We need a servo motor with a built-in holding brake for packaging plants that run their own lines and pay for their own repairs. It drives infeeds and small lifting axes, mostly through a toothed belt. We expect 3,000 a year. Rating is 1.35 kW at 2000 rpm, with 19 N m for acceleration. The belt pulls 600 N at the middle of the shaft end, and the bearings should last 20,000 hours at full speed. When power goes, the axis has to stay put: 7 N m held with a hot motor and no current, and no rattle in the hold. Halls are 5 to 40 °C, dusty and hosed now and then, so IP65.

It bolts to existing machines: four 11 mm holes on a 165 mm circle, 130 j6 spigot 3.5 mm high, shaft 19 k6 by 30 mm with a 6 mm key and M6 centre thread. The motor itself can reach 240 mm behind the flange face and 145 mm above the shaft; cable plugs may stand out further. One fitter lifts it, so 13 kg at most. The amplifier is there already: three-phase from a 540 V link, 10 A peak, a 24 V brake output (+6/-10 %, 1 A), two-pole resolver at 7 V 10 kHz, and a PTC temperature input. Signals come on a 12-pin M23 plug, power and brake through Pg 21 and Pg 9 glands. Some machines bring those two cables from the left, some from the right. A leaking shaft seal or dead resolver must be replaceable without pulling the rotor.

We're an ordinary motor works: winding, varnishing, presses, CNC machining, grinding, assembly and test. Around us are the usual suppliers for forgings, all sorts of castings, extrusions, sintered and moulded parts, rubber, springs, sheet metal, heat treatment, plating and paint.

# The design

**What the axis asks for**

1350 W at 2000 rpm (209 rad/s) is 6.45 N m continuous; acceleration takes 19 N m. The brake must hold 7 N m hot, a little over rated torque. The belt adds 600 N, 15 mm in front of the flange face. The tight limits are the 240 mm behind the flange and the closed, hosed enclosure, because heat must leave through the skin.

**Getting the torque into 240 mm**

I choose a six-pole rotor with surface magnets in a stator of 80 mm bore and 60 mm length. Rated torque then needs a shear in the gap of 6.45 / (π × 0.08² × 0.06 / 2) = 10.7 kPa, which is modest for neodymium. Ferrite has about a third of the remanence, so at the same current the stack would grow to some 180 mm and the motor would no longer fit.

A fan would allow more current, but even a 35 mm fan and cowl behind the end cover would reach 210 + 35 = 245 mm, and it would clog in these halls. The frame is closed and ribbed instead.

The winding has nine coils of 72 turns of 0.85 mm wire, one coil side in each of 18 slots. At 3.2 A the wire carries 3.2 / 0.567 = 5.6 A/mm². With 1.03 kg of copper that is about 90 W of loss hot. The torque constant is about 6.45 / 3.2 = 2 N m/A, so 19 N m takes about 9.5 A of the 10 A available.

**Where the brake goes**

The brake and its hub take 42 mm along the shaft. Behind the rear bearing, all of that would add length. The stator could move forward only some 17 mm before its end windings met the front spigot, so the motor would reach about 239 mm with almost nothing to spare. I put the brake behind the front bearing, where its 80 mm body reaches inside the front end windings. About 20 mm of its length then costs nothing. The price is that brake work means pulling the rotor.

**Holding without current or rattle**

A spring-applied friction disc normally slides on a splined or square hub, and that fit rattles. I use a permanent-magnet brake. Twelve 13 × 3 mm magnets pull a steel armature onto the pole, and the 24 V coil cancels their field. A flat ring spring, 0.5 mm thick, then lifts the armature 0.3 mm. The same spring carries the torque to the keyed hub, so the armature has no sliding joint.

I estimate 820 N of magnet pull hot, less 100 N of spring. At a friction of 0.3 and a mean radius near 39 mm, that holds 720 × 0.3 × 0.039 = 8.4 N m. The inner pole stands 0.05 mm back, so contact is always at the outer rim. Four M5 screws on a 64 mm circle hold the brake body. Their grip passes through the bearing's outer ring, at a radius of about 24 mm, so friction must carry 8.4 / 0.024 = 350 N. At a coefficient of 0.1 that takes 0.9 kN a screw; a stainless M5 gives about 2 kN even in grade A2-50.

The poles and armature are free-cutting steel, and the armature's friction face is case-hardened. The magnet carrier and hub are aluminium, and the body's four screws and dowel stainless, so that they don't short the field. The coil is 32 Ω: 0.75 A and 18 W.

Body and hub both bear on the front bearing's rear face. The working gap therefore depends on two lengths (the body's, and the hub's up to the face of its fitted armature) and one shim, picked on the bench.

**Shaft and bearings under belt pull**

The front bearing is a 6205 centred 19.5 mm behind the face, the rear a 6204 at 165 mm. The front one carries 600 × (145.5 + 34.5) / 145.5 = 742 N. With a rating of 14 kN it lasts (14,000 / 742)³ million turns, or 56,000 h at 2000 rpm. It locates the rotor. The rear one slides in its bore against a wave spring, since the aluminium frame grows more than the shaft.

The shaft is C45 with ground seats. At 19 N m the output key carries 19 / 0.0095 = 2000 N, which is about 50 MPa on its 16 × 2.5 mm flank. The rotor core is pressed on a 36 mm seat. Each row of magnets is three segments, staggered by a third of a slot against cogging, with a 0.4 mm glass band over them and a 0.6 mm air gap.

**A frame that grips and cools**

The housing is extruded 6063, sawn to 138 mm; a year's motors take about 414 m. A casting would need draft: 1° over that length adds up to 2.4 mm a side to machine from the bore. The extrusion gives straight 2.4 mm ribs and the corner screw holes.

The stack is 0.2 mm larger than its 128 mm bore and goes in with the housing at 150 °C. At 100 °C, 0.2 − 128 × 80 × 11.5 × 10⁻⁶ leaves 0.08 mm of grip. That holds about 700 N m against the 19 N m peak, so no set screw is needed.

The shields are gravity die cast A356, thick enough to turn the spigots and bearing seats into. The terminal box, its lid and the end cover are pressure die cast A380 with 2.5 mm general walls and draft. The laminations, 360,000 a year, justify a progressive die. The brake's poles, magnet carrier, armature and hub are turned from hollow bar or tube, and the gap-setting faces of the steel ones are ground.

**Keeping water out**

Each shield spigot has a 2 mm O-ring in a 1.5 mm gap, which is 25 % squeeze. Flat nitrile gaskets close to 80 % of their thickness. Copper rings seal the brake screws that come through the front face. The lip seal sits in the front face, so it is pulled out and replaced from outside.

**Cables from either side**

Phase leads rise through a bushed 18 mm hole to three M4 studs in the terminal box. The brake leads run in a sleeve through a notch in the back of the stack to their own terminal. The box's four screws stand at ±15 and ±24 mm, so it also fits turned half round. The entry wall is 5 mm thick and faced flat for both glands.

Six resolver leads and two thermistor leads use eight of the signal connector's twelve pins. One thermistor lies on each phase.

**Assembly and repair**

1. The wound, varnished stator drops into the warm housing, and the brake leads are drawn through.
2. The rotor gets its magnets, band, brake hub, brake body, bearings and front shield, and goes in from the front. The brake plug is put on before the shield closes.
3. The rear shield, resolver, connector and cover follow, then the terminal box.

To change the resolver, the fitter removes the end cover, one nut and three clamp screws, and frees six leads at the signal connector. The new resolver has to be phased. The rotor stays where it is.

**Check against the brief**

- 1.35 kW at 2000 rpm: sized for it; winding temperature in a 40 °C hall is to be tested.
- 19 N m within 10 A on the 540 V link: about 9.5 A by estimate, a thin margin, to be tested once saturation at that current is worked out. At 2000 rpm it needs about 310 V of the 380 V that the link can give. The buyer must confirm that the amplifier's 10 A is rms; as a crest value it would give only about 14 N m.
- Bearing life: about 56,000 h under the belt load against 20,000 h; the life of the shielded bearings' grease beside a warm brake is to be tested.
- Brake, 7 N m hot: 8.4 N m by estimate, to be tested, since it rests on dry steel friction. It is a holding brake and will not hold the 19 N m peak.
- No rattle: no sliding joint in the brake; the hub key's fit is to be measured.
- Brake supply: release over +6/-10 % is to be tested. Current is met: 25.4 V on about 30 Ω at 5 °C is 0.85 A.
- Flange, shaft, resolver, PTC, M23 and gland interfaces: met, with four 11 mm holes on 165 mm, a 130 j6 spigot 3.5 mm high, a 19 k6 × 30 mm shaft with 6 mm key and M6 thread, a two-pole 7 V 10 kHz resolver, three PTCs in series, 12 pins, Pg 21 and Pg 9. The two glands stand only 27 mm apart, which suits brass ones; wider plastic ones may touch, so the buyer must say which the plants use.
- Length behind the flange: met, 214.5 mm against 240 mm; the signal cable's plug goes on from behind and needs room beyond that. Height above the shaft: met, 129 mm against 145 mm.
- Mass: about 11.5 kg by estimate against 13 kg, to be weighed.
- IP65: to be tested. The power entry has only a push-in cap until its gland is fitted.
- Cables from either side: not met yet. The box can be turned, but the leads are drawn for one side only: some must be cut up to about 25 mm longer. The housing's earth screw then lies under the terminal board, so it is connected first.
- Seal and resolver without pulling the rotor: met. Brake and front bearing do need it out, which is the price of the short motor.
- 3,000 a year: the chosen processes suit it; the winding and assembly hours are still to be worked out.

design.py (build123d, millimetres) builds the pieces and their assembly, and ends with product, the parts list, where each made piece names the folder of its shop programs. Its other words: bodies: what moves as one, the first standing still; joins: how the copies of a body hold; joints: a tree, each at 0 in the pose drawn; stops: copies that meet at the end of a range; cables: drawn only; order: each copy with the way it comes from, and how far; show: about six seconds of the product at work; stands: false if it is held, hung or bolted down; mounted: what a wall, door or bench holds; bends: pressed aside as the other moves; in_place: wound, tied or threaded where it sits; yearly: how many are made in a year; spec: the ratings, loads, sizes and flows of such a product; drives: what moves each axis; tools: tool points with their payload. Part 1 of 3:

FILE: design.py
from math import cos, radians, sin, sqrt, tan

from build123d import *


# Round pieces are built about their own z axis, +z toward the shaft end, +y up.
# A name that ends in _AT is a depth behind the flange face.

# ---- Frame
FRAME_W = 142
FLANGE_D, FLANGE_T = 186, 11
NECK_L = 14
HOUSING_L = 138
HOUSING_AT = FLANGE_T + NECK_L
REAR_AT = HOUSING_AT + HOUSING_L
DRAFT, CORE_DRAFT = 1, 2
LEAD_IN = 0.5
SQUEEZE = 0.8  # what is left of a flat gasket's thickness
CORNER_PCD, CORNER_SCREW_L, CORNER_THREAD = 168, 25, 18
CORNER_SINK_D, CORNER_SINK, REAR_SINK = 11, 15, 1
SPRING_WASHER, SPRING_SPLIT = (6.1, 9.9, 1.6), 1
CLEAR = {2.5: 2.9, 3: 3.4, 4: 4.5, 5: 5.5, 6: 6.6, 10: 11}
PITCH = {2.5: 0.45, 3: 0.5, 4: 0.7, 5: 0.8, 6: 1}
THREAD_RUNOUT = 2  # pitches that a blind hole is drilled past its thread

# ---- Mounting face: DIN 42677 flange FF 165
MOUNT_PCD, MOUNT_SEAT_D, MOUNT_SEAT_DEPTH = 165, 17, 0.3
SPIGOT_D, SPIGOT_BORE, SPIGOT_H = 130, 120, 3.5  # 130 j6
FACE_RECESS = 2  # inside the spigot, so that a hub on the shaft's shoulder runs clear

# ---- Housing
TUBE_D = 140
RIB_T, RIB_FIRST, RIB_PITCH = 2.4, 22.5, 11
RIBS = [RIB_FIRST + k * RIB_PITCH for k in range(3)]
PAD_W = 66
LUG_EDGE, LUG_ROOT, LUG_EASE = 58, 53.5, 0.7
STATOR_BORE, FRONT_BORE = 128, 126
LEAD_HOLE_D, LEAD_HOLE_AT = 18, 146
BUSH_BORE, BUSH_L, BUSH_RIM_D, BUSH_RIM_T, BUSH_PLAY = 15.5, 7, 21, 1, 0.2
PAD_THREAD = 7.2
EARTH_FACE_D, EARTH_FACE, EARTH_THREAD, EARTH_SCREW_L = 10, 0.3, 7.5, 8  # each earth point is spot-faced and kept free of paint

# ---- Spigots of both shields, each with an O-ring
PILOT_L, PILOT_WALL, PILOT_PLAY = 6, 5, 0.04
CORD, GROOVE_W, GROOVE_DEPTH, GROOVE_FROM = 2, 2.6, 1.5, 1.6

# ---- Bearings (bore, outside, width, inner ring) and seal
FRONT_BEARING, FRONT_BEARING_AT = (25, 52, 15, 33.6), 12
REAR_BEARING, REAR_BEARING_AT = (20, 47, 14, 28.6), 158
BALL_D, BEARING_RIM, BEARING_RECESS = 6, 4, 0.4
BEARING_SLIP = 0.02  # the rear bearing slides as the housing warms
SEAL_D, SEAL_W, SEAL_AT, SEAL_STOP_D, SEAL_STOP_T, SEAL_PRESS = 40, 7, FACE_RECESS + 0.5, 36, 1, 0.2
CLIP_T, CLIP_GROOVE_D, CLIP_GROOVE_W = 1.2, 23.9, 1.3
# Brake body and hub both bear on the front bearing's rear face, so the brake's gap rests on their two lengths and one shim alone.
# Both are gauged on the bench, and the shims picked (0.8 + 1.2 to 1.2 + 0.8), before the bearing is pressed on.
SHIM_D, SHIM_T = 35, 1
CLIP_AT = FRONT_BEARING_AT - SHIM_T
WAVE_ROOM, WAVE_T, WAVE_D, WAVE_BORE, WAVES = 2.5, 0.5, 46, 39, 3

# ---- Front shield inside
FRONT_WEB, FRONT_HUB_D, FRONT_BOSS_D, DOWEL_BOSS_D = 10, 63, 14, 8
FRONT_RIB_T, FRONT_RIB_H = 5, 10
FACE_PCD, FACE_SCREW_L, FACE_SINK_D, FACE_SINK = 64, 35, 10, 8.5
FACE_WASHER = (5.2, 9, 1)

# ---- Rear shield and end cover
PLATE_T, PLATE_EDGE, PLATE_BEVEL = 9, 4.5, 3
CAN_W, CAN_D, CAN_L = 117, 152, 28.8
CAN_WALL, CAN_BOSS_D = 4, 12
SEAT_RIB_W, SEAT_RIB_Y = 10, 46  # two ribs keep the spacer's screw holes blind
REAR_RECESS, REAR_HUB_D, REAR_BOSS_D = 4, 58, 61
SENSOR_HOLE_D, GROMMET_BORE, GROMMET_D, GROMMET_LIP = 8, 5, 11, 1.5
COVER_W, COVER_D, COVER_RIM, COVER_CROWN, COVER_ARM = 116, 151, 3, 5, 83
COVER_PCD, COVER_SCREW_L, COVER_THREAD, COVER_GASKET_T = 137, 12, 10, 1.5
COVER_AT = REAR_AT + PLATE_T + CAN_L + COVER_GASKET_T * SQUEEZE
SHELL = 2.5  # wall of the die castings

# ---- Stator
SHEET_T, SHEETS, STACK_AT = 0.5, 120, 72
STACK_L = SHEETS * SHEET_T
STACK_MIDDLE = STACK_AT + STACK_L / 2
# The housing goes on at 150 C. At 100 C the fit still has 0.08 and holds 700 N m; at -20 C the tube bears 120 MPa.
SHRINK = 0.2
STACK_BORE, SLOTS, POLES = 80, 18, 6
SLOT_ANGLE = 360 / SLOTS
TOOTH_W, SLOT_MOUTH, SLOT_TOP, SLOT_FLOOR, SLOT_CORNER = 7, 2.5, 41, 53, 1.5
NOTCH_D, NOTCH_ANGLES = 7, (30, 150, 210, 270, 330)
DUCT_D, DUCT_SLEEVE_T, DUCT_PLAY, DUCT_SLEEVE_AT, DUCT_SLEEVE_L = 8, 0.3, 0.1, 52, 82
# The liner's lips fold shut under the wedge: 4 mm of creepage from copper to iron, there and at both ends.
LINER_T, LINER_OVER, LINER_FOLD, LINER_SLIT = 0.3, 4, 0.8, 0.2
WEDGE_T, WEDGE_W = 1, 7.2
COIL_SPAN = 360 / POLES
FIRST_SLOT = {"U": 100, "V": 20, "W": 60}
# 72 enamelled wires are 47 mm2: they fill 50 % of a lined slot, 63 % of a head in the lower tier and 61 % in the upper.
HEAD_R, HEAD_EDGE, HEAD_SPREAD, HEAD_CORNER = 43, 2.5, 6, 2.6
LOW_TIER, HIGH_TIER = (4.6, 12.5, 60), (17.8, 5.3, 58.5)  # above the stack, height, outer radius
LANE_R, CRANK_EDGE, CRANK_GAP = 53.6, 1.9, 1
TAPE_T, LACING_T, LACING_ARC = 0.3, 0.5, 4
THERMISTOR_W, THERMISTOR_L, THERMISTOR_T, THERMISTOR_ABOVE = 3, 6, 1.5, 7.5
SENSOR_HOLE_R, SENSOR_HOLE_ANGLE = 40, 120

# ---- Rotor
CORE_D, CORE_BORE, CORE_PRESS = 70, 36, 0.04  # both ground: 205 MPa in the core, and it holds 600 N m
MAGNET_T, MAGNET_ARC, MAGNET_STEPS, BOND = 4, 48, 3, 0.03
MAGNET_L = STACK_L / MAGNET_STEPS
AIR_GAP = 0.6

# ---- Brake
# The inner pole stands back, so the armature always lands on the outer pole, at a radius of 38.75. Twelve magnets press it on:
# the brake holds 8 N m hot, and still closes across a gap of 0.45, which leaves 0.15 for bearing play and wear.
# At 24 V +6/-10 %, cold or hot, the coil cancels their field so far that the flat spring lifts the armature.
BRAKE_D, RETAINER_L, RETAINER_BORE = 80, 2, 45
BRAKE_AT = FRONT_BEARING_AT + FRONT_BEARING[2] + RETAINER_L
NIP = 0.2  # the pole's flange stands so far off the shield, and the face screws clamp the bearing's outer ring
SEAT_END_AT = BRAKE_AT - NIP
POLE_FLANGE, BODY_L, POLE_D, POLE_BORE = 5, 27, 47, 39
SET_BACK = 0.05  # within 0.02: 0.005 on each ground pole and 0.01 on the carrier
POLE_L = BODY_L - SET_BACK
CARRIER_T, COLLAR_D, SLIP = 3.1, 49, 0.05  # the carrier takes the screws' load, the magnets none
# The dowel clocks the three rings to each other and to the shield; the face screws' grip takes the braking torque.
DOWEL_D, DOWEL_L, DOWEL_R, DOWEL_ANGLE = 2, 16, 37, 77
DOWEL_PRESS, DOWEL_HOLE_D, DOWEL_IN_CUP, DOWEL_IN_SHIELD = 0.01, DOWEL_D + 0.2, 4, 5.5
DISC_D, DISC_T, DISC_HOLE_D = 13, 3, 13.1
DISC_ANGLES = [90 * k + side for k in range(4) for side in (-26, 0, 26)]
CUP_BACK, CUP_BORE, CUP_HOLE_D, CUP_HOLE_Z = 6, 75, 5, 9
CUP_L = BODY_L - POLE_FLANGE - CARRIER_T
CUP_AT = BRAKE_AT + POLE_FLANGE + CARRIER_T
SOCKET_FLAT, SOCKET_FLAT_W, SOCKET_THREAD, SOCKET_SCREW_L = 39.5, 16, 7.5, 8
SOCKET_FOOT, SOCKET_SIZE, SOCKET_FROM, SOCKET_WALL, SOCKET_DEPTH = (9, 1.5), (12, 7, 8), 4, 1, 7
LATCH_W, LATCH_T, LATCH_BARB, LATCH_REACH = 3, 0.8, 0.4, 4
BRAKE_COIL_L, BRAKE_GAP = 11.5, 0.3
ARMATURE_T, ARMATURE_BORE = 6, 39.2  # the flat spring alone guides the armature, whose bore clears the hub all round
THREAD_RELIEF = 1  # keeps the armature's threads out of its hardened face
ARMATURE_AT = BRAKE_AT + BODY_L + BRAKE_GAP
LEAF_T, LEAF_D, LEAF_BORE, LEAF_PCD, LEAF_HOLE_D, HEAD_HOLE_D, LEAF_SCREW_L = 0.5, 71, 49, 60, 4.1, 8.5, 6
LEAF_PRELOAD, HUB_STOP_D = 0.25, 46  # the armature's screws draw the spring so far, which holds the armature on the hub's shoulder with 31 N
LEAF_AT = ARMATURE_AT + ARMATURE_T + LEAF_PRELOAD
HUB_D, HUB_FLANGE, HUB_BORE = 74, 6, 26
HUB_SLEEVE_D = 38.4  # it holds the loose brake body within 0.3 of centre, for the shield's lead-in
HUB_AT = FRONT_BEARING_AT + FRONT_BEARING[2] + SHIM_T
HUB_L = LEAF_AT + LEAF_T + HUB_FLANGE - HUB_AT

# ---- Resolver, size 15
RESOLVER_D, RESOLVER_L, RESOLVER_AT, RESOLVER_GAP_D, RESOLVER_BORE = 37, 18, 176, 21, 10
RESOLVER_RIM_D, RESOLVER_RIM_T, RESOLVER_SEAT_AT = 43, 2, 186
RIM_PROUD = 0.2  # above the boss, so that the clamp washers squeeze the rim
CLAMP_PCD, CLAMP_SCREW_L, CLAMP_THREAD = 49, 8, 8
CLAMP_WASHER, CLAMP_LOCK = (3.2, 9, 0.8), (3.1, 5.6, 1)  # the lock washer keeps the short screw tight, and lets it be eased for phasing
CLAMP_AT = RESOLVER_SEAT_AT + RESOLVER_RIM_T

# ---- Shaft: end 19 k6 with a DIN 6885 key and a DIN 332 centre thread M6
SHAFT_END_D, SHAFT_END_L, CENTRE_THREAD = 19, 30, 16
KEY_W, KEY_L, KEY_SINK, KEY_Z = 6, 22, 3.5, 16
KEY_PRESS = 0.02  # keyways P9
HUB_KEY_AT, HUB_KEYWAY = 50, 2.8
SENSOR_KEY_W, SENSOR_KEY_L, SENSOR_KEY_SINK = 3, 10, 1.8
SHOULDER_D, COLLAR_L, STOP_D, BACK_D, SENSOR_SHOULDER_D = 34, 4, 42, 27, 16
NUT_D, NUT_PITCH, NUT_THREAD_L, NUT_WASHER = 6, 1, 11.5, (6.4, 17, 3)
BEARING_PRESS = 0.01  # k5 on the journals, k6 on the shaft end
CENTRE_D, CENTRE_CONE = 3, 7.5  # 60 degree centres for grinding

# ---- Terminal box: z up from its foot, x along the motor, +y toward the cable entries
BOX_AT, BOX_W, BOX_H, BOX_CORNER = 130.5, 64, 45.5, 2.5
BOX_FAR = 68  # the entry wall is faced flat all over, as the glands' seat
RIM_W, FLARE_Z, FLARE_H = 69, 39.5, 2.2
ENTRY_WALL, BOX_BOSS_D, BOSS_CORE_D, BOSS_CORE_L = 5, 11, 5, 28.5  # the corner bosses are cored from below
ENTRY_Z = 25.5
POWER_ENTRY = (10.5, 28.3, 1.588)  # x, thread, pitch: DIN 40430 Pg 21, for the power cable's gland
BRAKE_ENTRY = (-16.5, 15.2, 1.411)  # DIN 40430 Pg 9
PLUG_D, PLUG_T, PLUG_L, PLUG_GASKET_T = 18, 2, 6, 1
CAP_D, CAP_L, CAP_WALL, CAP_LIP, CAP_PRESS = 31, 5.5, 1, 0.5, 0.4  # a sunk cap closes the power entry until the gland goes in
BOX_GASKET_T, LID_GASKET_T, GASKET_PROUD = 2, 3, 0.5
BOX_Z = FRAME_W / 2 + BOX_GASKET_T * SQUEEZE
LID_Z = BOX_Z + BOX_H + LID_GASKET_T * SQUEEZE
LID_T, LID_STEP, LID_CROWN, LID_RECESS = 3.5, 1, 4, 14
BOLT_INSET, BOLT_L, BOLT_THREAD, BOLT_WASHER = 6.5, 16, 12, (6.4, 11, 0.8)
LID_BOLTS = [(side * (RIM_W / 2 - BOLT_INSET), y) for side in (-1, 1) for y in (BOLT_INSET - RIM_W / 2, BOX_FAR - BOLT_INSET)]
BOX_SCREWS = [(x, y) for x in (-15, 15) for y in (-24, 24)]  # alike when the box is turned half round
OPENING_L, OPENING_W, BAY_L, BAY_W = 50, 18, 54, 14
POST_D, POST_H, POST_THREAD = 8.5, 11, 7.2
BOARD_Y, BOARD_L, BOARD_W, BOARD_T, BOARD_EAR, BOARD_FIX = 17, 54, 14, 8, 4, 23
STUDS, STUD_L, STUD_HEAD, STUD_PROUD = (-12.5, 0, 12.5), 9, (8, 3), 0.5
BARRIER_T = 1.2  # an ISO 2725 socket of 7 reaches each stud's nut between two barriers
LUG_T, LUG_L = 0.8, 14
# The brake terminal is wired from above; it stands 16 behind the glands' seat and clear of the supply's lugs
BLOCK_XY, BLOCK_SIZE, BLOCK_PORT = (-23, 41.5), (21, 12, 12), (2.8, 9)
BOX_EARTH_XY, SUPPLY_EARTH_XY, FRAME_EARTH_XY = (21, -15.5), (23, 42), (0, -22)
M4_WASHER, LOCK_WASHER_D, LOCK_TEETH = (4.3, 9, 0.8), 8, 12

# ---- Signal connector, M23 x 1, on a flange of 25 with holes at 19.8
PLUG_AT, SEAT_Y = 184, 59
SEAT_STOCK, SEAT_CORNER, SEAT_HOLE_D, SEAT_THREAD = 1.8, 6.5, 14, 9  # the seat is a low pad, open to the rear so that it drains
FOOT_W, FOOT_CORNER, FOOT_HOLES, FOOT_T, FOOT_SCREW_L = 25, 3, 19.8, 2, 8
SPACER_W, SPACER_L, SPACER_H, SPACER_TIP, SPACER_FIX, SPACER_SCREW_L = 26, 56, 7, 4.5, 21, 16
SPACER_GASKET_T, FOOT_GASKET_T = 1.5, 1
SPACER_Z = SEAT_Y + SPACER_GASKET_T * SQUEEZE
ELBOW_Z = SPACER_Z + SPACER_H + FOOT_GASKET_T * SQUEEZE
ELBOW_W, ELBOW_H, BARREL_Z, ELBOW_BORE = 23, 32.5, 21, 16
STUB_L = 8  # the elbow goes onto its flange after the flange's screws
BARREL_D, BARREL_L, BARREL_FLATS, BARREL_THREAD, BARREL_THREAD_L = 22, 11, 18, 17, 4
SLEEVE_D, SLEEVE_L, SLEEVE_BORE = 23, 8, 20
BARREL_NOTCH, BARREL_PIN_D, BARREL_PIN_FROM, BARREL_PIN_ANGLE = 3, 2.5, 4, 250
SLEEVE_TAIL, INSERT_D, SLEEVE_PRESS = 8, 17, 0.02

# ---- Plates on the housing's top
RATING_PLATE, RATING_AT = (38, 52, 0.5), 78.5
LABEL, LABEL_AT = (31, 50, 0.2), 29


# ======================================================================== sketches

def polar(r, angle):
    return r * cos(radians(angle)), r * sin(radians(angle))


def ring_of(pcd, count, first=0):
    return [polar(pcd / 2, first + 360 * k / count) for k in range(count)]


def section(points):
    """Half section of a round piece, from (diameter, z) points."""
    with BuildSketch(Plane.XZ) as half:
        Polygon(*[(d / 2, z) for d, z in points], align=None)
    return half.sketch


def cut_square(width, diameter, z=0):
    """A square whose corners lie on a circle."""
    with BuildSketch(Plane.XY.offset(z)) as outline:
        Rectangle(width, width)
        Circle(diameter / 2, mode=Mode.INTERSECT)
    return outline.sketch


def box_outline(width, near, far, z=0, stock=0):
    """A rectangle with its corners cut; stock stands on the far side."""
    x, c = width / 2, BOX_CORNER
    half = [(x - c, -near), (x, c - near), (x, far - c), (x - c - stock, far + stock)]
    with BuildSketch(Plane.XY.offset(z)) as outline:
        Polygon(*half, *[(-x, y) for x, y in half[::-1]], align=None)
    return outline.sketch


def sector(inner, outer, start, end, z=0):
    with BuildSketch(Plane.XY.offset(z)) as outline:
        with BuildLine():
            a = CenterArc((0, 0), inner, start, end - start)
            b = CenterArc((0, 0), outer, start, end - start)
            Line(a @ 0, b @ 0)
            Line(a @ 1, b @ 1)
        make_face()
    return outline.sketch


def drill_depth(d, thread):
    return thread + THREAD_RUNOUT * PITCH[d]


def blind_thread(d, thread):
    """A tapped hole below z = 0, with the tap drill's run-out and point."""
    core, depth = d - PITCH[d], drill_depth(d, thread)
    with BuildPart() as hole:
        revolve(section([(0, 0), (d, 0), (d, -thread), (core, -thread), (core, -depth), (0, -depth - core / 2 / tan(radians(70)))]), Axis.Z)
    return hole.part


def blind_hole(d, depth):
    """A drilled hole below z = 0, with its point."""
    with BuildPart() as hole:
        revolve(section([(0, 0), (d, 0), (d, -depth), (0, -depth - d / 2 / tan(radians(70)))]), Axis.Z)
    return hole.part


def earth_point():
    """A bright spot face with its thread, below z = 0."""
    with BuildPart() as point:
        with Locations((0, 0, -EARTH_FACE)):
            Cylinder(EARTH_FACE_D / 2, 2 * EARTH_FACE, align=BOTTOM)
            add(blind_thread(4, EARTH_THREAD))
    return point.part


def pilot_profile(bore, z, way):
    """A shield's spigot from its root at z to its tip, with the O-ring groove."""
    d = bore - PILOT_PLAY
    floor = bore - 2 * GROOVE_DEPTH
    return [(dia, z + way * along) for dia, along in [
        (d, 0), (d, GROOVE_FROM), (floor, GROOVE_FROM), (floor, GROOVE_FROM + GROOVE_W), (d, GROOVE_FROM + GROOVE_W),
        (d, PILOT_L - LEAD_IN), (d - 2 * LEAD_IN, PILOT_L)]]


def bore_profile(bore, top, bottom):
    """A through bore with a lead-in at each end, from bottom to top."""
    return [(bore + 2 * LEAD_IN, bottom), (bore, bottom + LEAD_IN), (bore, top - LEAD_IN), (bore + 2 * LEAD_IN, top)]


CORNER_HOLES = ring_of(CORNER_PCD, 4, 45)
MOUNT_HOLES = ring_of(MOUNT_PCD, 4)
FACE_HOLES = ring_of(FACE_PCD, 4, 45)
COVER_HOLES = ring_of(COVER_PCD, 4, 45)
CLAMP_HOLES = ring_of(CLAMP_PCD, 3, 30)
DISC_HOLES = [polar(FACE_PCD / 2, angle) for angle in DISC_ANGLES]
ARMATURE_SCREWS = ring_of(LEAF_PCD, 3)
HUB_SCREWS = ring_of(LEAF_PCD, 3, 60)
DOWEL_XY = polar(DOWEL_R, DOWEL_ANGLE)
SENSOR_HOLE_XY = polar(SENSOR_HOLE_R, SENSOR_HOLE_ANGLE)
FOOT_CORNERS = ring_of(FOOT_HOLES * sqrt(2), 4, 45)
SPACER_SCREWS = [(0, side * SPACER_FIX) for side in (-1, 1)]
BOARD_SCREWS = [(side * BOARD_FIX, BOARD_Y) for side in (-1, 1)]
TERMINAL_POSTS, EARTH_POSTS = [*BOARD_SCREWS, BLOCK_XY], [BOX_EARTH_XY, SUPPLY_EARTH_XY]
BOTTOM = (Align.CENTER, Align.CENTER, Align.MIN)
TOP = (Align.CENTER, Align.CENTER, Align.MAX)


# ======================================================================== housing and shields

def housing_outline():
    """The extruded section: a tube with ribs, a pad above and below, and four corner lugs."""
    half, root = FRAME_W / 2, RIBS[-1] + RIB_T / 2
    with BuildSketch() as outline:
        Circle(TUBE_D / 2)
        Rectangle(PAD_W, FRAME_W)
        with Locations(*[(0, side * y) for y in RIBS for side in (-1, 1)]):
            RectangleRounded(FRAME_W, RIB_T, 0.8)
        with Locations(*[(side * RIBS[-1], 0) for side in (-1, 1)]):
            RectangleRounded(RIB_T, FRAME_W, 0.8)
        with BuildSketch(mode=Mode.PRIVATE) as lug:
            Polygon((LUG_ROOT, root), (half, LUG_EDGE), (half, half), (LUG_EDGE, half), (root, LUG_ROOT), (root, root), align=None)
            Circle(FLANGE_D / 2, mode=Mode.INTERSECT)
            fillet([v for v in lug.vertices() if abs(min(v.X, v.Y) - LUG_EDGE) < 0.1], LUG_EASE)
            fillet([v for v in lug.vertices() if abs(v.X ** 2 + v.Y ** 2 - FLANGE_D ** 2 / 4) < 0.1], 2 * LUG_EASE)
        with PolarLocations(0, 4):
            add(lug.sketch)
        fillet([v for v in outline.vertices() if max(abs(v.X), abs(v.Y)) < half - 2], 1.5)
        fillet([v for v in outline.vertices() if abs(v.Y) > half - 0.1 and abs(v.X) < RIBS[1]], 0.8)
        with Locations(*CORNER_HOLES):
            Circle((6 - PITCH[6]) / 2, mode=Mode.SUBTRACT)
    return outline.sketch


def housing_bore():
    step = HOUSING_AT - STACK_AT
    return [(STATOR_BORE + 2 * LEAD_IN, -HOUSING_L), (STATOR_BORE, -HOUSING_L + 2 * LEAD_IN), (STATOR_BORE, step),
            (FRONT_BORE, step), (FRONT_BORE, -2 * LEAD_IN), (FRONT_BORE + 2 * LEAD_IN, 0)]


def pad_point(x, y):
    """A point under the terminal box, in the housing's coordinates."""
    return y, FRAME_W / 2, HOUSING_AT - BOX_AT + x


def make_housing():
    with BuildPart() as housing:
        extrude(housing_outline(), HOUSING_L, dir=(0, 0, -1))
        revolve(section([(0, -HOUSING_L), *housing_bore(), (0, 0)]), Axis.Z, mode=Mode.SUBTRACT)
        with Locations(*[(x, y, z) for x, y in CORNER_HOLES for z in (0, CORNER_THREAD - HOUSING_L)]):
            Cylinder(6 / 2, CORNER_THREAD, align=TOP, mode=Mode.SUBTRACT)
        with Locations(Plane(pad_point(BOX_AT - LEAD_HOLE_AT, 0), z_dir=(0, 1, 0))):
            CounterBoreHole(LEAD_HOLE_D / 2, BUSH_RIM_D / 2, BUSH_RIM_T, 12)
        with Locations(*[Plane(pad_point(*xy), z_dir=(0, 1, 0)) for xy in BOX_SCREWS]):
            add(blind_thread(4, PAD_THREAD), mode=Mode.SUBTRACT)
        with Locations(Plane(pad_point(*FRAME_EARTH_XY), z_dir=(0, 1, 0))):
            add(earth_point(), mode=Mode.SUBTRACT)
    return housing.part


def front_shield_body(stock=0):
    """Flange, neck, web, bearing hub and ribs, before the seats are cut; stock stands on the faces that are turned."""
    room_d, hub_at = FRONT_BORE - 2 * PILOT_WALL, SEAT_END_AT + stock
    room_l = HOUSING_AT + PILOT_L + stock - FRONT_WEB
    slope = 2 * tan(radians(CORE_DRAFT))
    with BuildPart() as body:
        with BuildSketch(Plane.XY.offset(-FLANGE_T)):
            Rectangle(FRAME_W, FRAME_W)
        extrude(amount=-NECK_L - stock, taper=DRAFT)
        with Locations((0, 0, stock)):
            Cylinder(FLANGE_D, FLANGE_T + stock, align=TOP)
        fillet(body.edges().filter_by(GeomType.LINE).filter_by_position(Axis.Z, -FLANGE_T - 0.1, -FLANGE_T + 0.1), 1.5)
        with Locations((0, 0, -HOUSING_AT)):
            Cylinder(FRONT_BORE / 2 + 2 * stock, PILOT_L + stock, align=TOP)
        with BuildPart(mode=Mode.SUBTRACT) as room:
            revolve(section([(FRONT_HUB_D + slope * (SEAT_END_AT - FRONT_WEB), -FRONT_WEB), (room_d - slope * room_l, -FRONT_WEB),
                             (room_d, -FRONT_WEB - room_l), (0, -FRONT_WEB - room_l), (0, -hub_at), (FRONT_HUB_D, -hub_at)]), Axis.Z)
            fillet(room.edges().group_by(Axis.Z)[-1], 3)
        with BuildSketch(Plane.XY.offset(-hub_at)):
            with Locations(*FACE_HOLES):
                Circle(FRONT_BOSS_D / 2)
            SlotCenterPoint(polar(DOWEL_R - DOWEL_BOSS_D / 4, DOWEL_ANGLE), DOWEL_XY, DOWEL_BOSS_D)
        extrude(amount=hub_at - FRONT_WEB + 1, taper=-CORE_DRAFT)
        with BuildSketch(Plane.XY.offset(-FRONT_WEB - FRONT_RIB_H)):
            with PolarLocations((room_d + FACE_PCD) / 4, 4, 45), Locations((1, 0)):
                Rectangle((room_d - FACE_PCD) / 2, FRONT_RIB_T)
        extrude(amount=FRONT_RIB_H + 1, taper=-CORE_DRAFT)
    return body.part


def front_bore():
    """Bearing seat and the relief inside its shoulder, from the hub's end to the seal's stop."""
    d, stop = FRONT_BEARING[1], -SEAL_AT - SEAL_W - SEAL_STOP_T
    return [(d + 2 * LEAD_IN, -SEAT_END_AT), (d, -SEAT_END_AT + LEAD_IN), (d, -FRONT_BEARING_AT), (d - 2 * BEARING_RIM, -FRONT_BEARING_AT),
            (d - 2 * BEARING_RIM, stop), (SEAL_STOP_D, stop)]


def seal_bore():
    """From the recess in the face to the stop: the seal is changed from outside."""
    return [(SPIGOT_BORE, -FACE_RECESS), (SEAL_D + 2 * LEAD_IN, -FACE_RECESS), (SEAL_D, -FACE_RECESS - LEAD_IN), (SEAL_D, -SEAL_AT - SEAL_W),
            (SEAL_STOP_D, -SEAL_AT - SEAL_W)]


def spigot_profile():
    return [(SPIGOT_BORE, 0), (SPIGOT_BORE, SPIGOT_H), (SPIGOT_D - 2 * LEAD_IN, SPIGOT_H), (SPIGOT_D, SPIGOT_H - LEAD_IN), (SPIGOT_D, 0)]


def make_front_shield():
    with BuildPart() as shield:
        add(front_shield_body())
        revolve(section([(0, 0), (FLANGE_D - 2 * LEAD_IN, 0), (FLANGE_D, -LEAD_IN), (FLANGE_D, -HOUSING_AT),
                         *pilot_profile(FRONT_BORE, -HOUSING_AT, -1), (0, -HOUSING_AT - PILOT_L)]), Axis.Z, mode=Mode.INTERSECT)
        revolve(section(spigot_profile()), Axis.Z)
        revolve(section([(0, -SEAT_END_AT), *front_bore(), *seal_bore()[::-1], (SPIGOT_BORE, 0), (0, 0)]), Axis.Z, mode=Mode.SUBTRACT)
        with Locations(*FACE_HOLES):
            CounterBoreHole(CLEAR[5] / 2, FACE_SINK_D / 2, FACE_SINK, BRAKE_AT)
        with Locations(Plane((*DOWEL_XY, -SEAT_END_AT), z_dir=(0, 0, -1))):
            add(blind_hole(DOWEL_HOLE_D, DOWEL_IN_SHIELD), mode=Mode.SUBTRACT)
        with Locations(*[Plane((x, y, -FLANGE_T), z_dir=(0, 0, -1)) for x, y in MOUNT_HOLES]):
            CounterBoreHole(CLEAR[10] / 2, MOUNT_SEAT_D / 2, MOUNT_SEAT_DEPTH, FLANGE_T)
        with Locations(*CORNER_HOLES):
            CounterBoreHole(CLEAR[6] / 2, CORNER_SINK_D / 2, CORNER_SINK, HOUSING_AT)
    return shield.part


def can_room(z=0):
    """The sensor housing's inside at its rim, with a boss in each corner and a rib under each of the spacer's screws."""
    with BuildSketch(Plane.XY.offset(z)) as room:
        Rectangle(COVER_W - 2 * CAN_WALL, COVER_W - 2 * CAN_WALL)
        corner = COVER_HOLES[0][0] + CAN_BOSS_D / 2
        with GridLocations(2 * corner, 2 * corner, 2, 2):
            RectangleRounded(2 * CAN_BOSS_D, 2 * CAN_BOSS_D, CAN_BOSS_D / 2, mode=Mode.SUBTRACT)
        with Locations(*[(y, SEAT_RIB_Y) for x, y in SPACER_SCREWS]):
            RectangleRounded(SEAT_RIB_W, 2 * SEAT_RIB_W, 2, align=(Align.CENTER, Align.MIN), mode=Mode.SUBTRACT)
        fillet([v for v in room.vertices() if max(abs(v.X), abs(v.Y)) > COVER_W / 2 - CAN_WALL - 0.1], 3)
    return room.sketch


HUB_END = REAR_AT - REAR_BEARING_AT
BOSS_END = REAR_AT - RESOLVER_SEAT_AT - RESOLVER_RIM_T + RIM_PROUD
CAN_END = -PLATE_T - CAN_L
SEAT_Z, SEAT_REACH = REAR_AT - PLUG_AT, SPACER_W / 2 + LEAD_IN


def seat_pad():
    """The connector's pad as cast: the rear half of the spacer's outline, run on to the plate."""
    half = [(SPACER_L / 2, -PLATE_T), (SPACER_L / 2 - 1, SEAT_Z), (SEAT_REACH, SEAT_Z - SEAT_REACH)]
    with BuildPart() as pad:
        with BuildSketch(Plane.XZ.offset(CAN_WALL - CAN_W / 2)):
            Polygon(*half, *[(-x, z) for x, z in half[::-1]], align=None)
        extrude(amount=2 * CAN_WALL, dir=(0, 1, 0))
        with BuildSketch(Plane.XY.offset(-PLATE_T)):
            Rectangle(CAN_W, 2 * (SEAT_Y + SEAT_STOCK))
        extrude(amount=-CAN_L, taper=DRAFT, mode=Mode.INTERSECT)
    return pad.part


def rear_shield_body(stock=0):
    """Plate, sensor housing, bearing hub and resolver boss, before the seats are cut; z = 0 lies on the housing."""
    recess_d = STATOR_BORE - 2 * PILOT_WALL
    slope = 2 * tan(radians(CORE_DRAFT))
    edge = 2 * PLATE_EDGE * tan(radians(DRAFT))
    tip, hub_end, boss_end = PILOT_L + stock, HUB_END + stock, BOSS_END - stock
    with BuildPart() as body:
        extrude(cut_square(FRAME_W, FLANGE_D), -PLATE_EDGE, taper=DRAFT)
        loft([cut_square(FRAME_W - edge, FLANGE_D - edge, -PLATE_EDGE), cut_square(FRAME_W - 2 * PLATE_BEVEL, FLANGE_D - 2 * PLATE_BEVEL, -PLATE_T)], ruled=True)
        extrude(cut_square(CAN_W, CAN_D, -PLATE_T), -CAN_L - stock, taper=DRAFT)
        fillet([e for e in body.edges().filter_by_position(Axis.Z, -PLATE_T - 0.1, -PLATE_T + 0.1) if e.distance_to((0, 0, -PLATE_T)) < FRAME_W / 2 - 5
                or abs(e.distance_to((0, 0, -PLATE_T)) - CAN_D / 2) < 0.1], 1.5)
        add(seat_pad())
        if stock:
            extrude(cut_square(FRAME_W, FLANGE_D), stock, taper=CORE_DRAFT)
        revolve(section([(0, 0), (STATOR_BORE + 2.5 * stock, 0), (STATOR_BORE + 2 * stock, tip), (0, tip)]), Axis.Z)
        with BuildPart(mode=Mode.SUBTRACT) as recess:
            revolve(section([(0, tip), (recess_d, tip), (recess_d - slope * (PILOT_L + REAR_RECESS), -REAR_RECESS),
                             (REAR_HUB_D + slope * (HUB_END + REAR_RECESS), -REAR_RECESS), (REAR_HUB_D, hub_end), (0, hub_end)]), Axis.Z)
            fillet(recess.edges().group_by(Axis.Z)[0], 3)
        with BuildPart(mode=Mode.SUBTRACT) as room:
            extrude(can_room(CAN_END - stock), CAN_L + stock, taper=DRAFT)
            revolve(section([(0, boss_end), (REAR_BOSS_D, boss_end), (REAR_BOSS_D - slope * (PLATE_T + BOSS_END), -PLATE_T), (0, -PLATE_T)]), Axis.Z, mode=Mode.SUBTRACT)
            fillet(room.edges().group_by(Axis.Z)[-1], 2)
    return body.part


def rear_bore():
    """Bearing seat, the wave spring's shoulder and the resolver's seat, from the hub's end to the boss's."""
    d, floor = REAR_BEARING[1] + BEARING_SLIP, HUB_END - REAR_BEARING[2] - WAVE_ROOM
    rim, seat = RESOLVER_RIM_D + 2 * LEAD_IN, REAR_AT - RESOLVER_SEAT_AT
    return [(d + 2 * LEAD_IN, HUB_END), (d, HUB_END - LEAD_IN), (d, floor), (RESOLVER_D, floor),
            (RESOLVER_D, seat + LEAD_IN), (RESOLVER_D + 2 * LEAD_IN, seat), (rim, seat), (rim, BOSS_END)]


def seat_point(x, y):
    """A point under the signal connector, in the rear shield's coordinates."""
    return y, SEAT_Y, SEAT_Z + x


def make_rear_shield():
    with BuildPart() as shield:
        add(rear_shield_body())
        revolve(section([*pilot_profile(STATOR_BORE, 0, 1), (FRAME_W, PILOT_L), (FRAME_W, 0)]), Axis.Z, mode=Mode.SUBTRACT)
        revolve(section([(0, HUB_END), *rear_bore(), (0, BOSS_END)]), Axis.Z, mode=Mode.SUBTRACT)
        with Locations(*[Plane((x, y, -PLATE_T), z_dir=(0, 0, -1)) for x, y in CORNER_HOLES]):
            CounterBoreHole(CLEAR[6] / 2, CORNER_SINK_D / 2, REAR_SINK, PLATE_T)
        with Locations(SENSOR_HOLE_XY):
            Hole(SENSOR_HOLE_D / 2, PLATE_T)
        with Locations(*[Plane((x, y, CAN_END), z_dir=(0, 0, -1)) for x, y in COVER_HOLES]):
            add(blind_thread(5, COVER_THREAD), mode=Mode.SUBTRACT)
        with Locations(*[Plane((x, y, BOSS_END), z_dir=(0, 0, -1)) for x, y in CLAMP_HOLES]):
            add(blind_thread(3, CLAMP_THREAD), mode=Mode.SUBTRACT)
        with BuildSketch(Plane(seat_point(SEAT_REACH, 0), x_dir=(1, 0, 0), z_dir=(0, 1, 0))):
            RectangleRounded(SPACER_L + 2 * SEAT_CORNER, 2 * CAN_L, SEAT_CORNER, align=(Align.CENTER, Align.MIN))
        extrude(amount=FRAME_W / 2 - SEAT_Y, mode=Mode.SUBTRACT)
        with Locations(Plane(seat_point(0, 0), z_dir=(0, 1, 0))):
            Hole(SEAT_HOLE_D / 2, 2 * CAN_WALL)
        with Locations(*[Plane(seat_point(*xy), z_dir=(0, 1, 0)) for xy in SPACER_SCREWS]):
            add(blind_thread(4, SEAT_THREAD), mode=Mode.SUBTRACT)
    return shield.part


def cover_room():
    with BuildPart() as room:
        for turn in (0, 90):
            with BuildSketch():
                RectangleRounded(COVER_W - 2 * CAN_WALL, COVER_ARM - 2 * SHELL, 5, rotation=turn)
            extrude(amount=COVER_RIM + COVER_CROWN - SHELL, taper=30)
        fillet(room.edges().group_by(Axis.Z)[-1], 1)
    return room.part


def end_cover_body():
    edge = 2 * COVER_RIM * tan(radians(CORE_DRAFT))
    with BuildPart() as body:
        extrude(cut_square(COVER_W, COVER_D), COVER_RIM, taper=CORE_DRAFT)
        for turn in (0, 90):
            with BuildSketch(Plane.XY.offset(COVER_RIM)):
                Rectangle(COVER_W - edge, COVER_ARM, rotation=turn)
            extrude(amount=COVER_CROWN, taper=45)
    return body.part


def make_end_cover():
    with BuildPart() as cover:
        add(end_cover_body())
        add(cover_room(), mode=Mode.SUBTRACT)
        with BuildSketch():
            with Locations(*COVER_HOLES):
                Circle(CLEAR[5] / 2)
        extrude(amount=COVER_RIM, taper=-CORE_DRAFT, mode=Mode.SUBTRACT)
    return cover.part


def cover_gasket_outline():
    with BuildSketch() as outline:
        add(cut_square(COVER_W, COVER_D))
        add(can_room(), mode=Mode.SUBTRACT)
        with Locations(*COVER_HOLES):
            Circle(CLEAR[5] / 2, mode=Mode.SUBTRACT)
    return outline.sketch


def make_cover_gasket():
    with BuildPart() as gasket:
        extrude(cover_gasket_outline(), COVER_GASKET_T)
    return gasket.part


# ======================================================================== terminal box

BOX_LEAN = tan(radians(DRAFT))
BOX_INSIDE = BOX_W / 2 + BOX_H * BOX_LEAN - SHELL


def box_mouth(z=0):
    """The box's inside at its rim, with a boss in each corner."""
    far = BOX_FAR - ENTRY_WALL
    with BuildSketch(Plane.XY.offset(z)) as mouth:
        with Locations((0, (far - BOX_INSIDE) / 2)):
            Rectangle(2 * BOX_INSIDE, far + BOX_INSIDE)
        with Locations(*[(x + BOX_BOSS_D / 2 * (1 if x > 0 else -1), y + BOX_BOSS_D / 2 * (1 if y > 0 else -1)) for x, y in LID_BOLTS]):
            RectangleRounded(2 * BOX_BOSS_D, 2 * BOX_BOSS_D, BOX_BOSS_D / 2, mode=Mode.SUBTRACT)
        offset(amount=-2)
        offset(amount=2)
    return mouth.sketch


def floor_opening(z=0):
    with BuildSketch(Plane.XY.offset(z)) as opening:
        RectangleRounded(OPENING_L, OPENING_W, 6)
        RectangleRounded(BAY_W, BAY_L, 6)
        fillet([v for v in opening.vertices() if abs(v.X) < BAY_W / 2 + 0.1 and abs(v.Y) < OPENING_W / 2 + 0.1], 3)
    return opening.sketch


def terminal_box_body(stock=0, draft=0):
    """Stock and draft stand on the entry wall of the casting."""
    wall = BOX_W + 2 * FLARE_Z * BOX_LEAN
    rim = RIM_W - 2 * (BOX_H - FLARE_Z - FLARE_H) * BOX_LEAN
    with BuildPart() as body:
        loft([box_outline(w, w / 2, BOX_FAR, z, stock + z * tan(radians(draft)))
              for w, z in ((BOX_W, 0), (wall, FLARE_Z), (rim, FLARE_Z + FLARE_H), (RIM_W, BOX_H))], ruled=True)
        with BuildSketch():
            with Locations(*LID_BOLTS):
                Circle(BOSS_CORE_D / 2)
        extrude(amount=BOSS_CORE_L, taper=DRAFT, mode=Mode.SUBTRACT)
    return body.part


def box_room():
    with BuildPart() as room:
        extrude(box_mouth(BOX_H), SHELL - BOX_H, taper=DRAFT)
        with BuildSketch(Plane.XY.offset(POST_H)):
            with Locations(*TERMINAL_POSTS, *EARTH_POSTS):
                Circle(POST_D / 2)
        extrude(amount=-POST_H, taper=-CORE_DRAFT, mode=Mode.SUBTRACT)
        fillet(room.edges().group_by(Axis.Z)[0], 0.8)
        extrude(floor_opening(SHELL), -SHELL, taper=CORE_DRAFT)
    return room.part


def make_terminal_box():
    with BuildPart() as box:
        add(terminal_box_body())
        add(box_room(), mode=Mode.SUBTRACT)
        with Locations(*BOX_SCREWS):
            Hole(CLEAR[4] / 2, SHELL)
        with Locations(*[(x, y, BOX_H) for x, y in LID_BOLTS]):
            add(blind_thread(6, BOLT_THREAD), mode=Mode.SUBTRACT)
        with Locations(*[(x, y, POST_H) for x, y in TERMINAL_POSTS]):
            add(blind_thread(4, POST_THREAD), mode=Mode.SUBTRACT)
        with Locations(*[(x, y, POST_H) for x, y in EARTH_POSTS]):
            add(earth_point(), mode=Mode.SUBTRACT)
        with Locations(Plane((POWER_ENTRY[0], BOX_FAR, ENTRY_Z), z_dir=(0, 1, 0))):
            CounterSinkHole(POWER_ENTRY[1] / 2, POWER_ENTRY[1] / 2 + LEAD_IN, ENTRY_WALL + BOX_BOSS_D, 90)
        with Locations(Plane((BRAKE_ENTRY[0], BOX_FAR, ENTRY_Z), z_dir=(0, 1, 0))):
            Hole(BRAKE_ENTRY[1] / 2, ENTRY_WALL + BOX_BOSS_D)
    return box.part


LID_Y, LID_L = (BOX_FAR - RIM_W / 2) / 2, BOX_FAR + RIM_W / 2


def box_lid_body():
    edge = 2 * LID_T * tan(radians(CORE_DRAFT))
    step = 2 * LID_STEP * tan(radians(CORE_DRAFT))
    with BuildPart() as body:
        extrude(box_outline(RIM_W, RIM_W / 2, BOX_FAR), LID_T, taper=CORE_DRAFT)
        for w, l in ((RIM_W - edge, LID_L - 2 * LID_RECESS), (RIM_W - 2 * LID_RECESS, LID_L - edge)):
            with BuildSketch(Plane((0, LID_Y, LID_T))):
                Rectangle(w, l)
            extrude(amount=LID_STEP, taper=CORE_DRAFT)
            with BuildSketch(Plane((0, LID_Y, LID_T + LID_STEP))):
                Rectangle(w - step, l - step)
            extrude(amount=LID_CROWN, taper=45)
    return body.part


def lid_room():
    inset = LID_RECESS + SHELL
    with BuildPart() as room:
        for w, l in ((2 * BOX_INSIDE, LID_L - 2 * inset), (RIM_W - 2 * inset, LID_L - 2 * ENTRY_WALL)):
            with BuildSketch(Plane((0, LID_Y, 0))):
                RectangleRounded(w, l, 4)
            extrude(amount=LID_T + LID_STEP + LID_CROWN - SHELL, taper=20)
        fillet(room.edges().group_by(Axis.Z)[-1], 1)
    return room.part


def make_box_lid():
    with BuildPart() as lid:
        add(box_lid_body())
        add(lid_room(), mode=Mode.SUBTRACT)
        with BuildSketch():
            with Locations(*LID_BOLTS):
                Circle(CLEAR[6] / 2)
        extrude(amount=LID_T, taper=-CORE_DRAFT, mode=Mode.SUBTRACT)
    return lid.part


def lid_gasket_outline():
    with BuildSketch() as outline:
        add(box_outline(RIM_W + 2 * GASKET_PROUD, RIM_W / 2 + GASKET_PROUD, BOX_FAR + GASKET_PROUD))
        add(box_mouth(), mode=Mode.SUBTRACT)
        with Locations(*LID_BOLTS):
            Circle(CLEAR[6] / 2, mode=Mode.SUBTRACT)
    return outline.sketch


def make_lid_gasket():
    with BuildPart() as gasket:
        extrude(lid_gasket_outline(), LID_GASKET_T)
    return gasket.part


def box_gasket_outline():
    with BuildSketch() as outline:
        add(box_outline(BOX_W, BOX_W / 2, BOX_W / 2))
        add(floor_opening(), mode=Mode.SUBTRACT)
        with Locations(*BOX_SCREWS):
            Circle(CLEAR[4] / 2, mode=Mode.SUBTRACT)
    return outline.sketch


def make_box_gasket():
    with BuildPart() as gasket:
        extrude(box_gasket_outline(), BOX_GASKET_T)
    return gasket.part


def plate_outline(size):
    with BuildSketch() as outline:
        RectangleRounded(size[0], size[1], 1.5)
    return outline.sketch


def make_rating_plate():
    with BuildPart() as plate:
        extrude(plate_outline(RATING_PLATE), RATING_PLATE[2])
    return plate.part


def make_warning_label():
    with BuildPart() as label:
        extrude(plate_outline(LABEL), LABEL[2])
    return label.part


# ======================================================================== signal connector

def foot_outline():
    with BuildSketch() as outline:
        RectangleRounded(FOOT_W, FOOT_W, FOOT_CORNER)
        Circle(SEAT_HOLE_D / 2, mode=Mode.SUBTRACT)
        with Locations(*FOOT_CORNERS):
            Circle(CLEAR[2.5] / 2, mode=Mode.SUBTRACT)
    return outline.sketch


def spacer_outline():
    half = SPACER_W / 2
    with BuildSketch() as outline:
        Polygon((half, -half), (half, half), (0, SPACER_L / 2), (-half, half), (-half, -half), (0, -SPACER_L / 2), align=None)
        fillet(outline.vertices(), SPACER_TIP)
        Circle(SEAT_HOLE_D / 2, mode=Mode.SUBTRACT)
        with Locations(*SPACER_SCREWS):
            Circle(CLEAR[4] / 2, mode=Mode.SUBTRACT)
    return outline.sketch


def make_connector_spacer():
    with BuildPart() as spacer:
        extrude(spacer_outline(), SPACER_H)
        with Locations(*[(x, y, SPACER_H) for x, y in FOOT_CORNERS]):
            Hole(2.5 / 2)
    return spacer.part


def make_spacer_gasket():
    with BuildPart() as gasket:
        extrude(spacer_outline(), SPACER_GASKET_T)
    return gasket.part


def make_connector_gasket():
    with BuildPart() as gasket:
        extrude(foot_outline(), FOOT_GASKET_T)
    return gasket.part


def make_connector_flange():
    stub, top = ELBOW_BORE + SLEEVE_PRESS, FOOT_T + STUB_L
    with BuildPart() as flange:
        extrude(foot_outline(), FOOT_T)
        revolve(section([(SEAT_HOLE_D, FOOT_T), (stub, FOOT_T), (stub, top - LEAD_IN), (stub - 2 * LEAD_IN, top), (SEAT_HOLE_D, top)]), Axis.Z)
    return flange.part


def make_connector_elbow():
    mouth = Plane((-ELBOW_W / 2, 0, BARREL_Z), x_dir=(0, 1, 0), z_dir=(1, 0, 0))
    with BuildPart() as elbow:
        with BuildSketch(Plane.XY.offset(FOOT_T)):
            RegularPolygon(ELBOW_W / 2, 8, major_radius=False, rotation=22.5)
        extrude(amount=ELBOW_H - FOOT_T)
        chamfer(elbow.edges().group_by(Axis.Z)[-1], 0.4)
        with BuildSketch(mouth):
            Circle(BARREL_D / 2)
            Rectangle(BARREL_FLATS + 1, BARREL_D + 1, mode=Mode.INTERSECT)
        extrude(amount=ELBOW_W / 2)
        Cylinder(ELBOW_BORE / 2, ELBOW_H - 2, align=BOTTOM, mode=Mode.SUBTRACT)
        with Locations(mouth):
            Cylinder(BARREL_THREAD / 2, BARREL_THREAD_L + 2, align=BOTTOM, mode=Mode.SUBTRACT)
            Cylinder(SEAT_HOLE_D / 2, ELBOW_W / 2, align=BOTTOM, mode=Mode.SUBTRACT)
    return elbow.part

def make_connector_barrel():
    with BuildPart() as barrel:
        revolve(section([(SEAT_HOLE_D, -BARREL_THREAD_L), (BARREL_THREAD, -BARREL_THREAD_L), (BARREL_THREAD, 0), (BARREL_D - 1, 0), (BARREL_D, 0.5),
                         (BARREL_D, BARREL_L), (SLEEVE_BORE, BARREL_L), (SLEEVE_BORE, 2), (SEAT_HOLE_D, 2)]), Axis.Z)
        with Locations((0, -BARREL_D / 2, BARREL_L)):
            Box(BARREL_NOTCH, BARREL_NOTCH, BARREL_NOTCH, align=TOP, mode=Mode.SUBTRACT)
        with Locations(Plane((*polar(BARREL_D / 2, BARREL_PIN_ANGLE), BARREL_L - BARREL_PIN_FROM), z_dir=(*polar(1, BARREL_PIN_ANGLE), 0))):
            Hole(BARREL_PIN_D / 2, 0.7)
    return barrel.part


def make_connector_sleeve():
    """It carries the insert and the thread for the cable's coupling nut, drawn as rings"""
    tail = SLEEVE_BORE + SLEEVE_PRESS
    crests = [point for k in range(1, SLEEVE_L - 1) for point in ((SLEEVE_D, k + 0.1), (SLEEVE_D - 1, k + 0.5), (SLEEVE_D, k + 0.9))]
    with BuildPart() as sleeve:
        revolve(section([(SLEEVE_BORE, 1), (INSERT_D, 1), (INSERT_D, -SLEEVE_TAIL), (tail, -SLEEVE_TAIL), (tail, 0), (SLEEVE_D, 0), *crests,
                         (SLEEVE_D, SLEEVE_L - 0.6), (SLEEVE_D - 1.2, SLEEVE_L), (SLEEVE_BORE, SLEEVE_L)]), Axis.Z)
    return sleeve.part


PINS = ring_of(12, 9, 90) + ring_of(5, 3, 90)


def make_connector_insert():
    with BuildPart() as insert:
        Cylinder((INSERT_D + SLEEVE_PRESS) / 2, BARREL_L - 1, align=BOTTOM)
        with BuildSketch(Plane.XY.offset(BARREL_L - 1)):
            with Locations(*PINS):
                Circle(0.5)
        extrude(amount=6)
    return insert.part


# ======================================================================== stator

def slot_half_width(x, inset=0):
    half = radians(SLOT_ANGLE / 2)
    return x * tan(half) - (TOOTH_W / 2 + inset) / cos(half)


def slot_outline(top=SLOT_TOP, inset=0):
    """A slot between parallel teeth, along +x."""
    floor = SLOT_FLOOR - inset
    with BuildSketch() as slot:
        Polygon(*[(x, side * slot_half_width(x, inset)) for x, side in ((top, -1), (floor, -1), (floor, 1), (top, 1))], align=None)
        fillet(slot.vertices().group_by(Axis.X)[-1], SLOT_CORNER - inset)
    return slot.sketch


def slot_punch():
    with BuildSketch() as punch:
        add(slot_outline())
        with Locations((STACK_BORE / 2, 0)):
            Rectangle(2 * (SLOT_TOP - STACK_BORE / 2), SLOT_MOUTH)
    return punch.sketch


NOTCH_CENTRES = [polar(STATOR_BORE / 2, angle) for angle in NOTCH_ANGLES]


def make_lamination():
    with BuildPart() as lamination:
        with BuildSketch():
            Circle((STATOR_BORE + SHRINK) / 2)
            Circle(STACK_BORE / 2, mode=Mode.SUBTRACT)
            with PolarLocations(0, SLOTS):
                add(slot_punch(), mode=Mode.SUBTRACT)
            # The weld seams lie in the small notches; the top one is the brake leads' duct, and clocks the stack.
            with Locations(*NOTCH_CENTRES):
                Circle(NOTCH_D / 2, mode=Mode.SUBTRACT)
            with Locations((0, STATOR_BORE / 2)):
                Circle(DUCT_D / 2, mode=Mode.SUBTRACT)
        extrude(amount=SHEET_T)
    return lamination.part


LINER_L = STACK_L + 2 * LINER_OVER
LINER_TOP = SLOT_TOP + WEDGE_T


def lined_outline(inset=0):
    """The slot behind its wedge, less a wall."""
    with BuildSketch() as outline:
        add(slot_outline(LINER_TOP + inset, inset))
        fillet(outline.vertices().group_by(Axis.X)[0], LINER_FOLD - inset)
    return outline.sketch


def make_slot_liner():
    with BuildPart() as liner:
        with BuildSketch():
            add(lined_outline())
            add(lined_outline(LINER_T), mode=Mode.SUBTRACT)
            with Locations((LINER_TOP, 0)):
                Rectangle(4 * LINER_T, LINER_SLIT, mode=Mode.SUBTRACT)
        extrude(amount=LINER_L / 2, both=True)
    return liner.part


def wedge_outline():
    with BuildSketch() as outline:
        Rectangle(LINER_L, WEDGE_W)
        chamfer(outline.vertices(), 1)
    return outline.sketch


def make_slot_wedge():
    with BuildPart() as wedge:
        extrude(wedge_outline(), WEDGE_T)
    return wedge.part


def bundle(plan, base, height, edge, grow):
    """A run of wires above the stack's end, with round edges."""
    with BuildPart() as run:
        with BuildSketch(Plane.XY.offset(STACK_L / 2 + base - grow)):
            add(plan)
            if grow:
                offset(amount=grow)
        extrude(amount=height + 2 * grow)
        fillet(run.faces().filter_by(Plane.XY).edges(), edge + grow)
    return run.part


def head_plan(outer, start, end, lane=None, corner=HEAD_CORNER):
    """Between the two angles of lane, a head lies out over the yoke, clear of the other phases' sides."""
    with BuildSketch() as plan:
        add(sector(HEAD_R, outer, start, end))
        if lane:
            add(sector(STACK_BORE / 2, LANE_R, *lane), mode=Mode.SUBTRACT)
        fillet(plan.vertices(), corner)
    return plan.sketch


def half_coil(phase, grow=0):
    """The two sides from the stack's middle, and one head. U lies in the lower tier and W in the upper; V is cranked, over U and under W.
    With grow, the outside of the head's tape, from the liners' end."""
    (low, low_h, low_r), (high, high_h, high_r) = LOW_TIER, HIGH_TIER
    first, last = -HEAD_SPREAD, COIL_SPAN + HEAD_SPREAD
    crank = (SLOT_ANGLE + HEAD_SPREAD + CRANK_GAP, 2 * SLOT_ANGLE - HEAD_SPREAD - CRANK_GAP)
    low_side, high_side = low + low_h - HEAD_EDGE - 0.5, high + high_h / 2
    with BuildPart() as half:
        if phase == "U":
            add(bundle(head_plan(low_r, first, last, (HEAD_SPREAD, COIL_SPAN - HEAD_SPREAD)), low, low_h, HEAD_EDGE, grow))
        if phase == "V":
            add(bundle(head_plan(high_r, first, crank[1]), high, high_h, HEAD_EDGE, grow))
            add(bundle(head_plan(high_r, *crank, corner=CRANK_EDGE + 0.1), low, high_side - low, CRANK_EDGE, grow))
            add(bundle(head_plan(low_r, crank[0], last, (0, COIL_SPAN - HEAD_SPREAD)), low, low_h, HEAD_EDGE, grow))
        if phase == "W":
            add(bundle(head_plan(high_r, first, last), high, high_h, HEAD_EDGE, grow))
        foot = LINER_L / 2 if grow else 0
        for angle, top in ((0, low_side if phase == "U" else high_side), (COIL_SPAN, high_side if phase == "W" else low_side)):
            with BuildSketch(Plane.XY.offset(foot)):
                add(lined_outline(LINER_T - grow), rotation=angle)
            extrude(amount=STACK_L / 2 + top + grow - foot)
    return half.part


def make_coil(phase):
    """The turns of wire are drawn as one block"""
    with BuildPart() as coil:
        add(half_coil(phase))
        mirror(about=Plane.XY)
    return coil.part


def make_head_tape(phase, rear=False):
    """Each head is taped, so two layers lie between any two phases."""
    with BuildPart() as tape:
        add(half_coil(phase, TAPE_T))
        add(half_coil(phase), mode=Mode.SUBTRACT)
        if rear:
            mirror(about=Plane.XY, mode=Mode.REPLACE)
    return tape.part


def make_lacing():
    """The turns of cord that bind a lower and an upper head where they cross, drawn as one loop"""
    (low, low_h, low_r), (high, high_h, high_r), e = LOW_TIER, HIGH_TIER, HEAD_EDGE
    with BuildPart() as lacing:
        with BuildSketch(Plane.XZ.rotated((0, 0, -LACING_ARC / 2))):
            with BuildSketch(mode=Mode.PRIVATE) as centres:
                Polygon((LANE_R + e, low + e), (low_r - e, low + e), (low_r - e, low + low_h - e), (high_r - e, high + high_h - e),
                        (HEAD_R + e, high + high_h - e), (HEAD_R + e, high + e), align=None)
            offset(centres.sketch, e + TAPE_T + LACING_T, mode=Mode.ADD)
            offset(centres.sketch, e + TAPE_T, mode=Mode.SUBTRACT)
        revolve(axis=Axis.Z, revolution_arc=LACING_ARC)
    return lacing.part


def make_thermistor():
    with BuildPart() as thermistor:
        Box(THERMISTOR_T, THERMISTOR_W, THERMISTOR_L, align=(Align.MAX, Align.CENTER, Align.CENTER))
        fillet(thermistor.edges().filter_by(Axis.X), 1)
    return thermistor.part


def make_duct_sleeve():
    """Round sleeving, pressed flat in the stack's top notch."""
    with BuildPart() as sleeve:
        with BuildSketch():
            for inset, mode in ((0, Mode.ADD), (DUCT_SLEEVE_T, Mode.SUBTRACT)):
                with BuildSketch(mode=mode) as lens:
                    Circle(FRONT_BORE / 2 - DUCT_PLAY - inset)
                    with Locations((0, STATOR_BORE / 2)):
                        Circle(DUCT_D / 2 - inset, mode=Mode.INTERSECT)
                    fillet(lens.vertices().group_by(Axis.X)[0] + lens.vertices().group_by(Axis.X)[-1], 0.8 - inset)
        extrude(amount=-DUCT_SLEEVE_L)
    return sleeve.part


# ======================================================================== rotor

NUT_AT = RESOLVER_AT + RESOLVER_L
SHAFT_TAIL = NUT_AT + NUT_THREAD_L
SHAFT_STEPS = [  # diameter, and the depth at which it ends
    (SHAFT_END_D + BEARING_PRESS, 0), (FRONT_BEARING[0] + BEARING_PRESS, HUB_AT + LEAD_IN), (HUB_BORE - 0.02, HUB_AT + HUB_L), (SHOULDER_D, STACK_AT),
    (CORE_BORE + CORE_PRESS, STACK_AT + STACK_L), (STOP_D, STACK_AT + STACK_L + COLLAR_L), (BACK_D, REAR_BEARING_AT),
    (REAR_BEARING[0] + BEARING_PRESS, REAR_BEARING_AT + REAR_BEARING[2]), (SENSOR_SHOULDER_D, RESOLVER_AT),
    (RESOLVER_BORE - 0.02, NUT_AT - 1), (NUT_D, SHAFT_TAIL)]
KEYWAYS = [  # width, length, z of the middle, height of the floor
    (KEY_W - KEY_PRESS, KEY_L, KEY_Z, SHAFT_END_D / 2 - KEY_SINK), (KEY_W - KEY_PRESS, KEY_L, -HUB_KEY_AT, HUB_BORE / 2 - KEY_SINK),
    (SENSOR_KEY_W - KEY_PRESS, SENSOR_KEY_L, -RESOLVER_AT - RESOLVER_L / 2, RESOLVER_BORE / 2 - SENSOR_KEY_SINK)]


def shaft_profile(stock=None):
    """From the output end to the resolver end; each step has a lead-in on the side that its partner comes from. stock: grinding stock by step."""
    points, start, widest = [], SHAFT_END_L, [d for d, at in SHAFT_STEPS].index(STOP_D)
    for k, (d, at) in enumerate(SHAFT_STEPS):
        more = (stock or {}).get(k, 0)
        d, lead = d + 2 * more, more + LEAD_IN
        if 0 < k <= widest and d - points[-1][0] < 2 * lead:
            points += [(d, start - (d - points[-1][0]) / 2)]
        else:
            points += [(d - 2 * lead, start), (d, start - lead)] if k <= widest else [(d, start)]
        points += [(d, lead - at), (d - 2 * lead, -at)] if k >= widest else [(d, -at)]
        start = -at
    return points
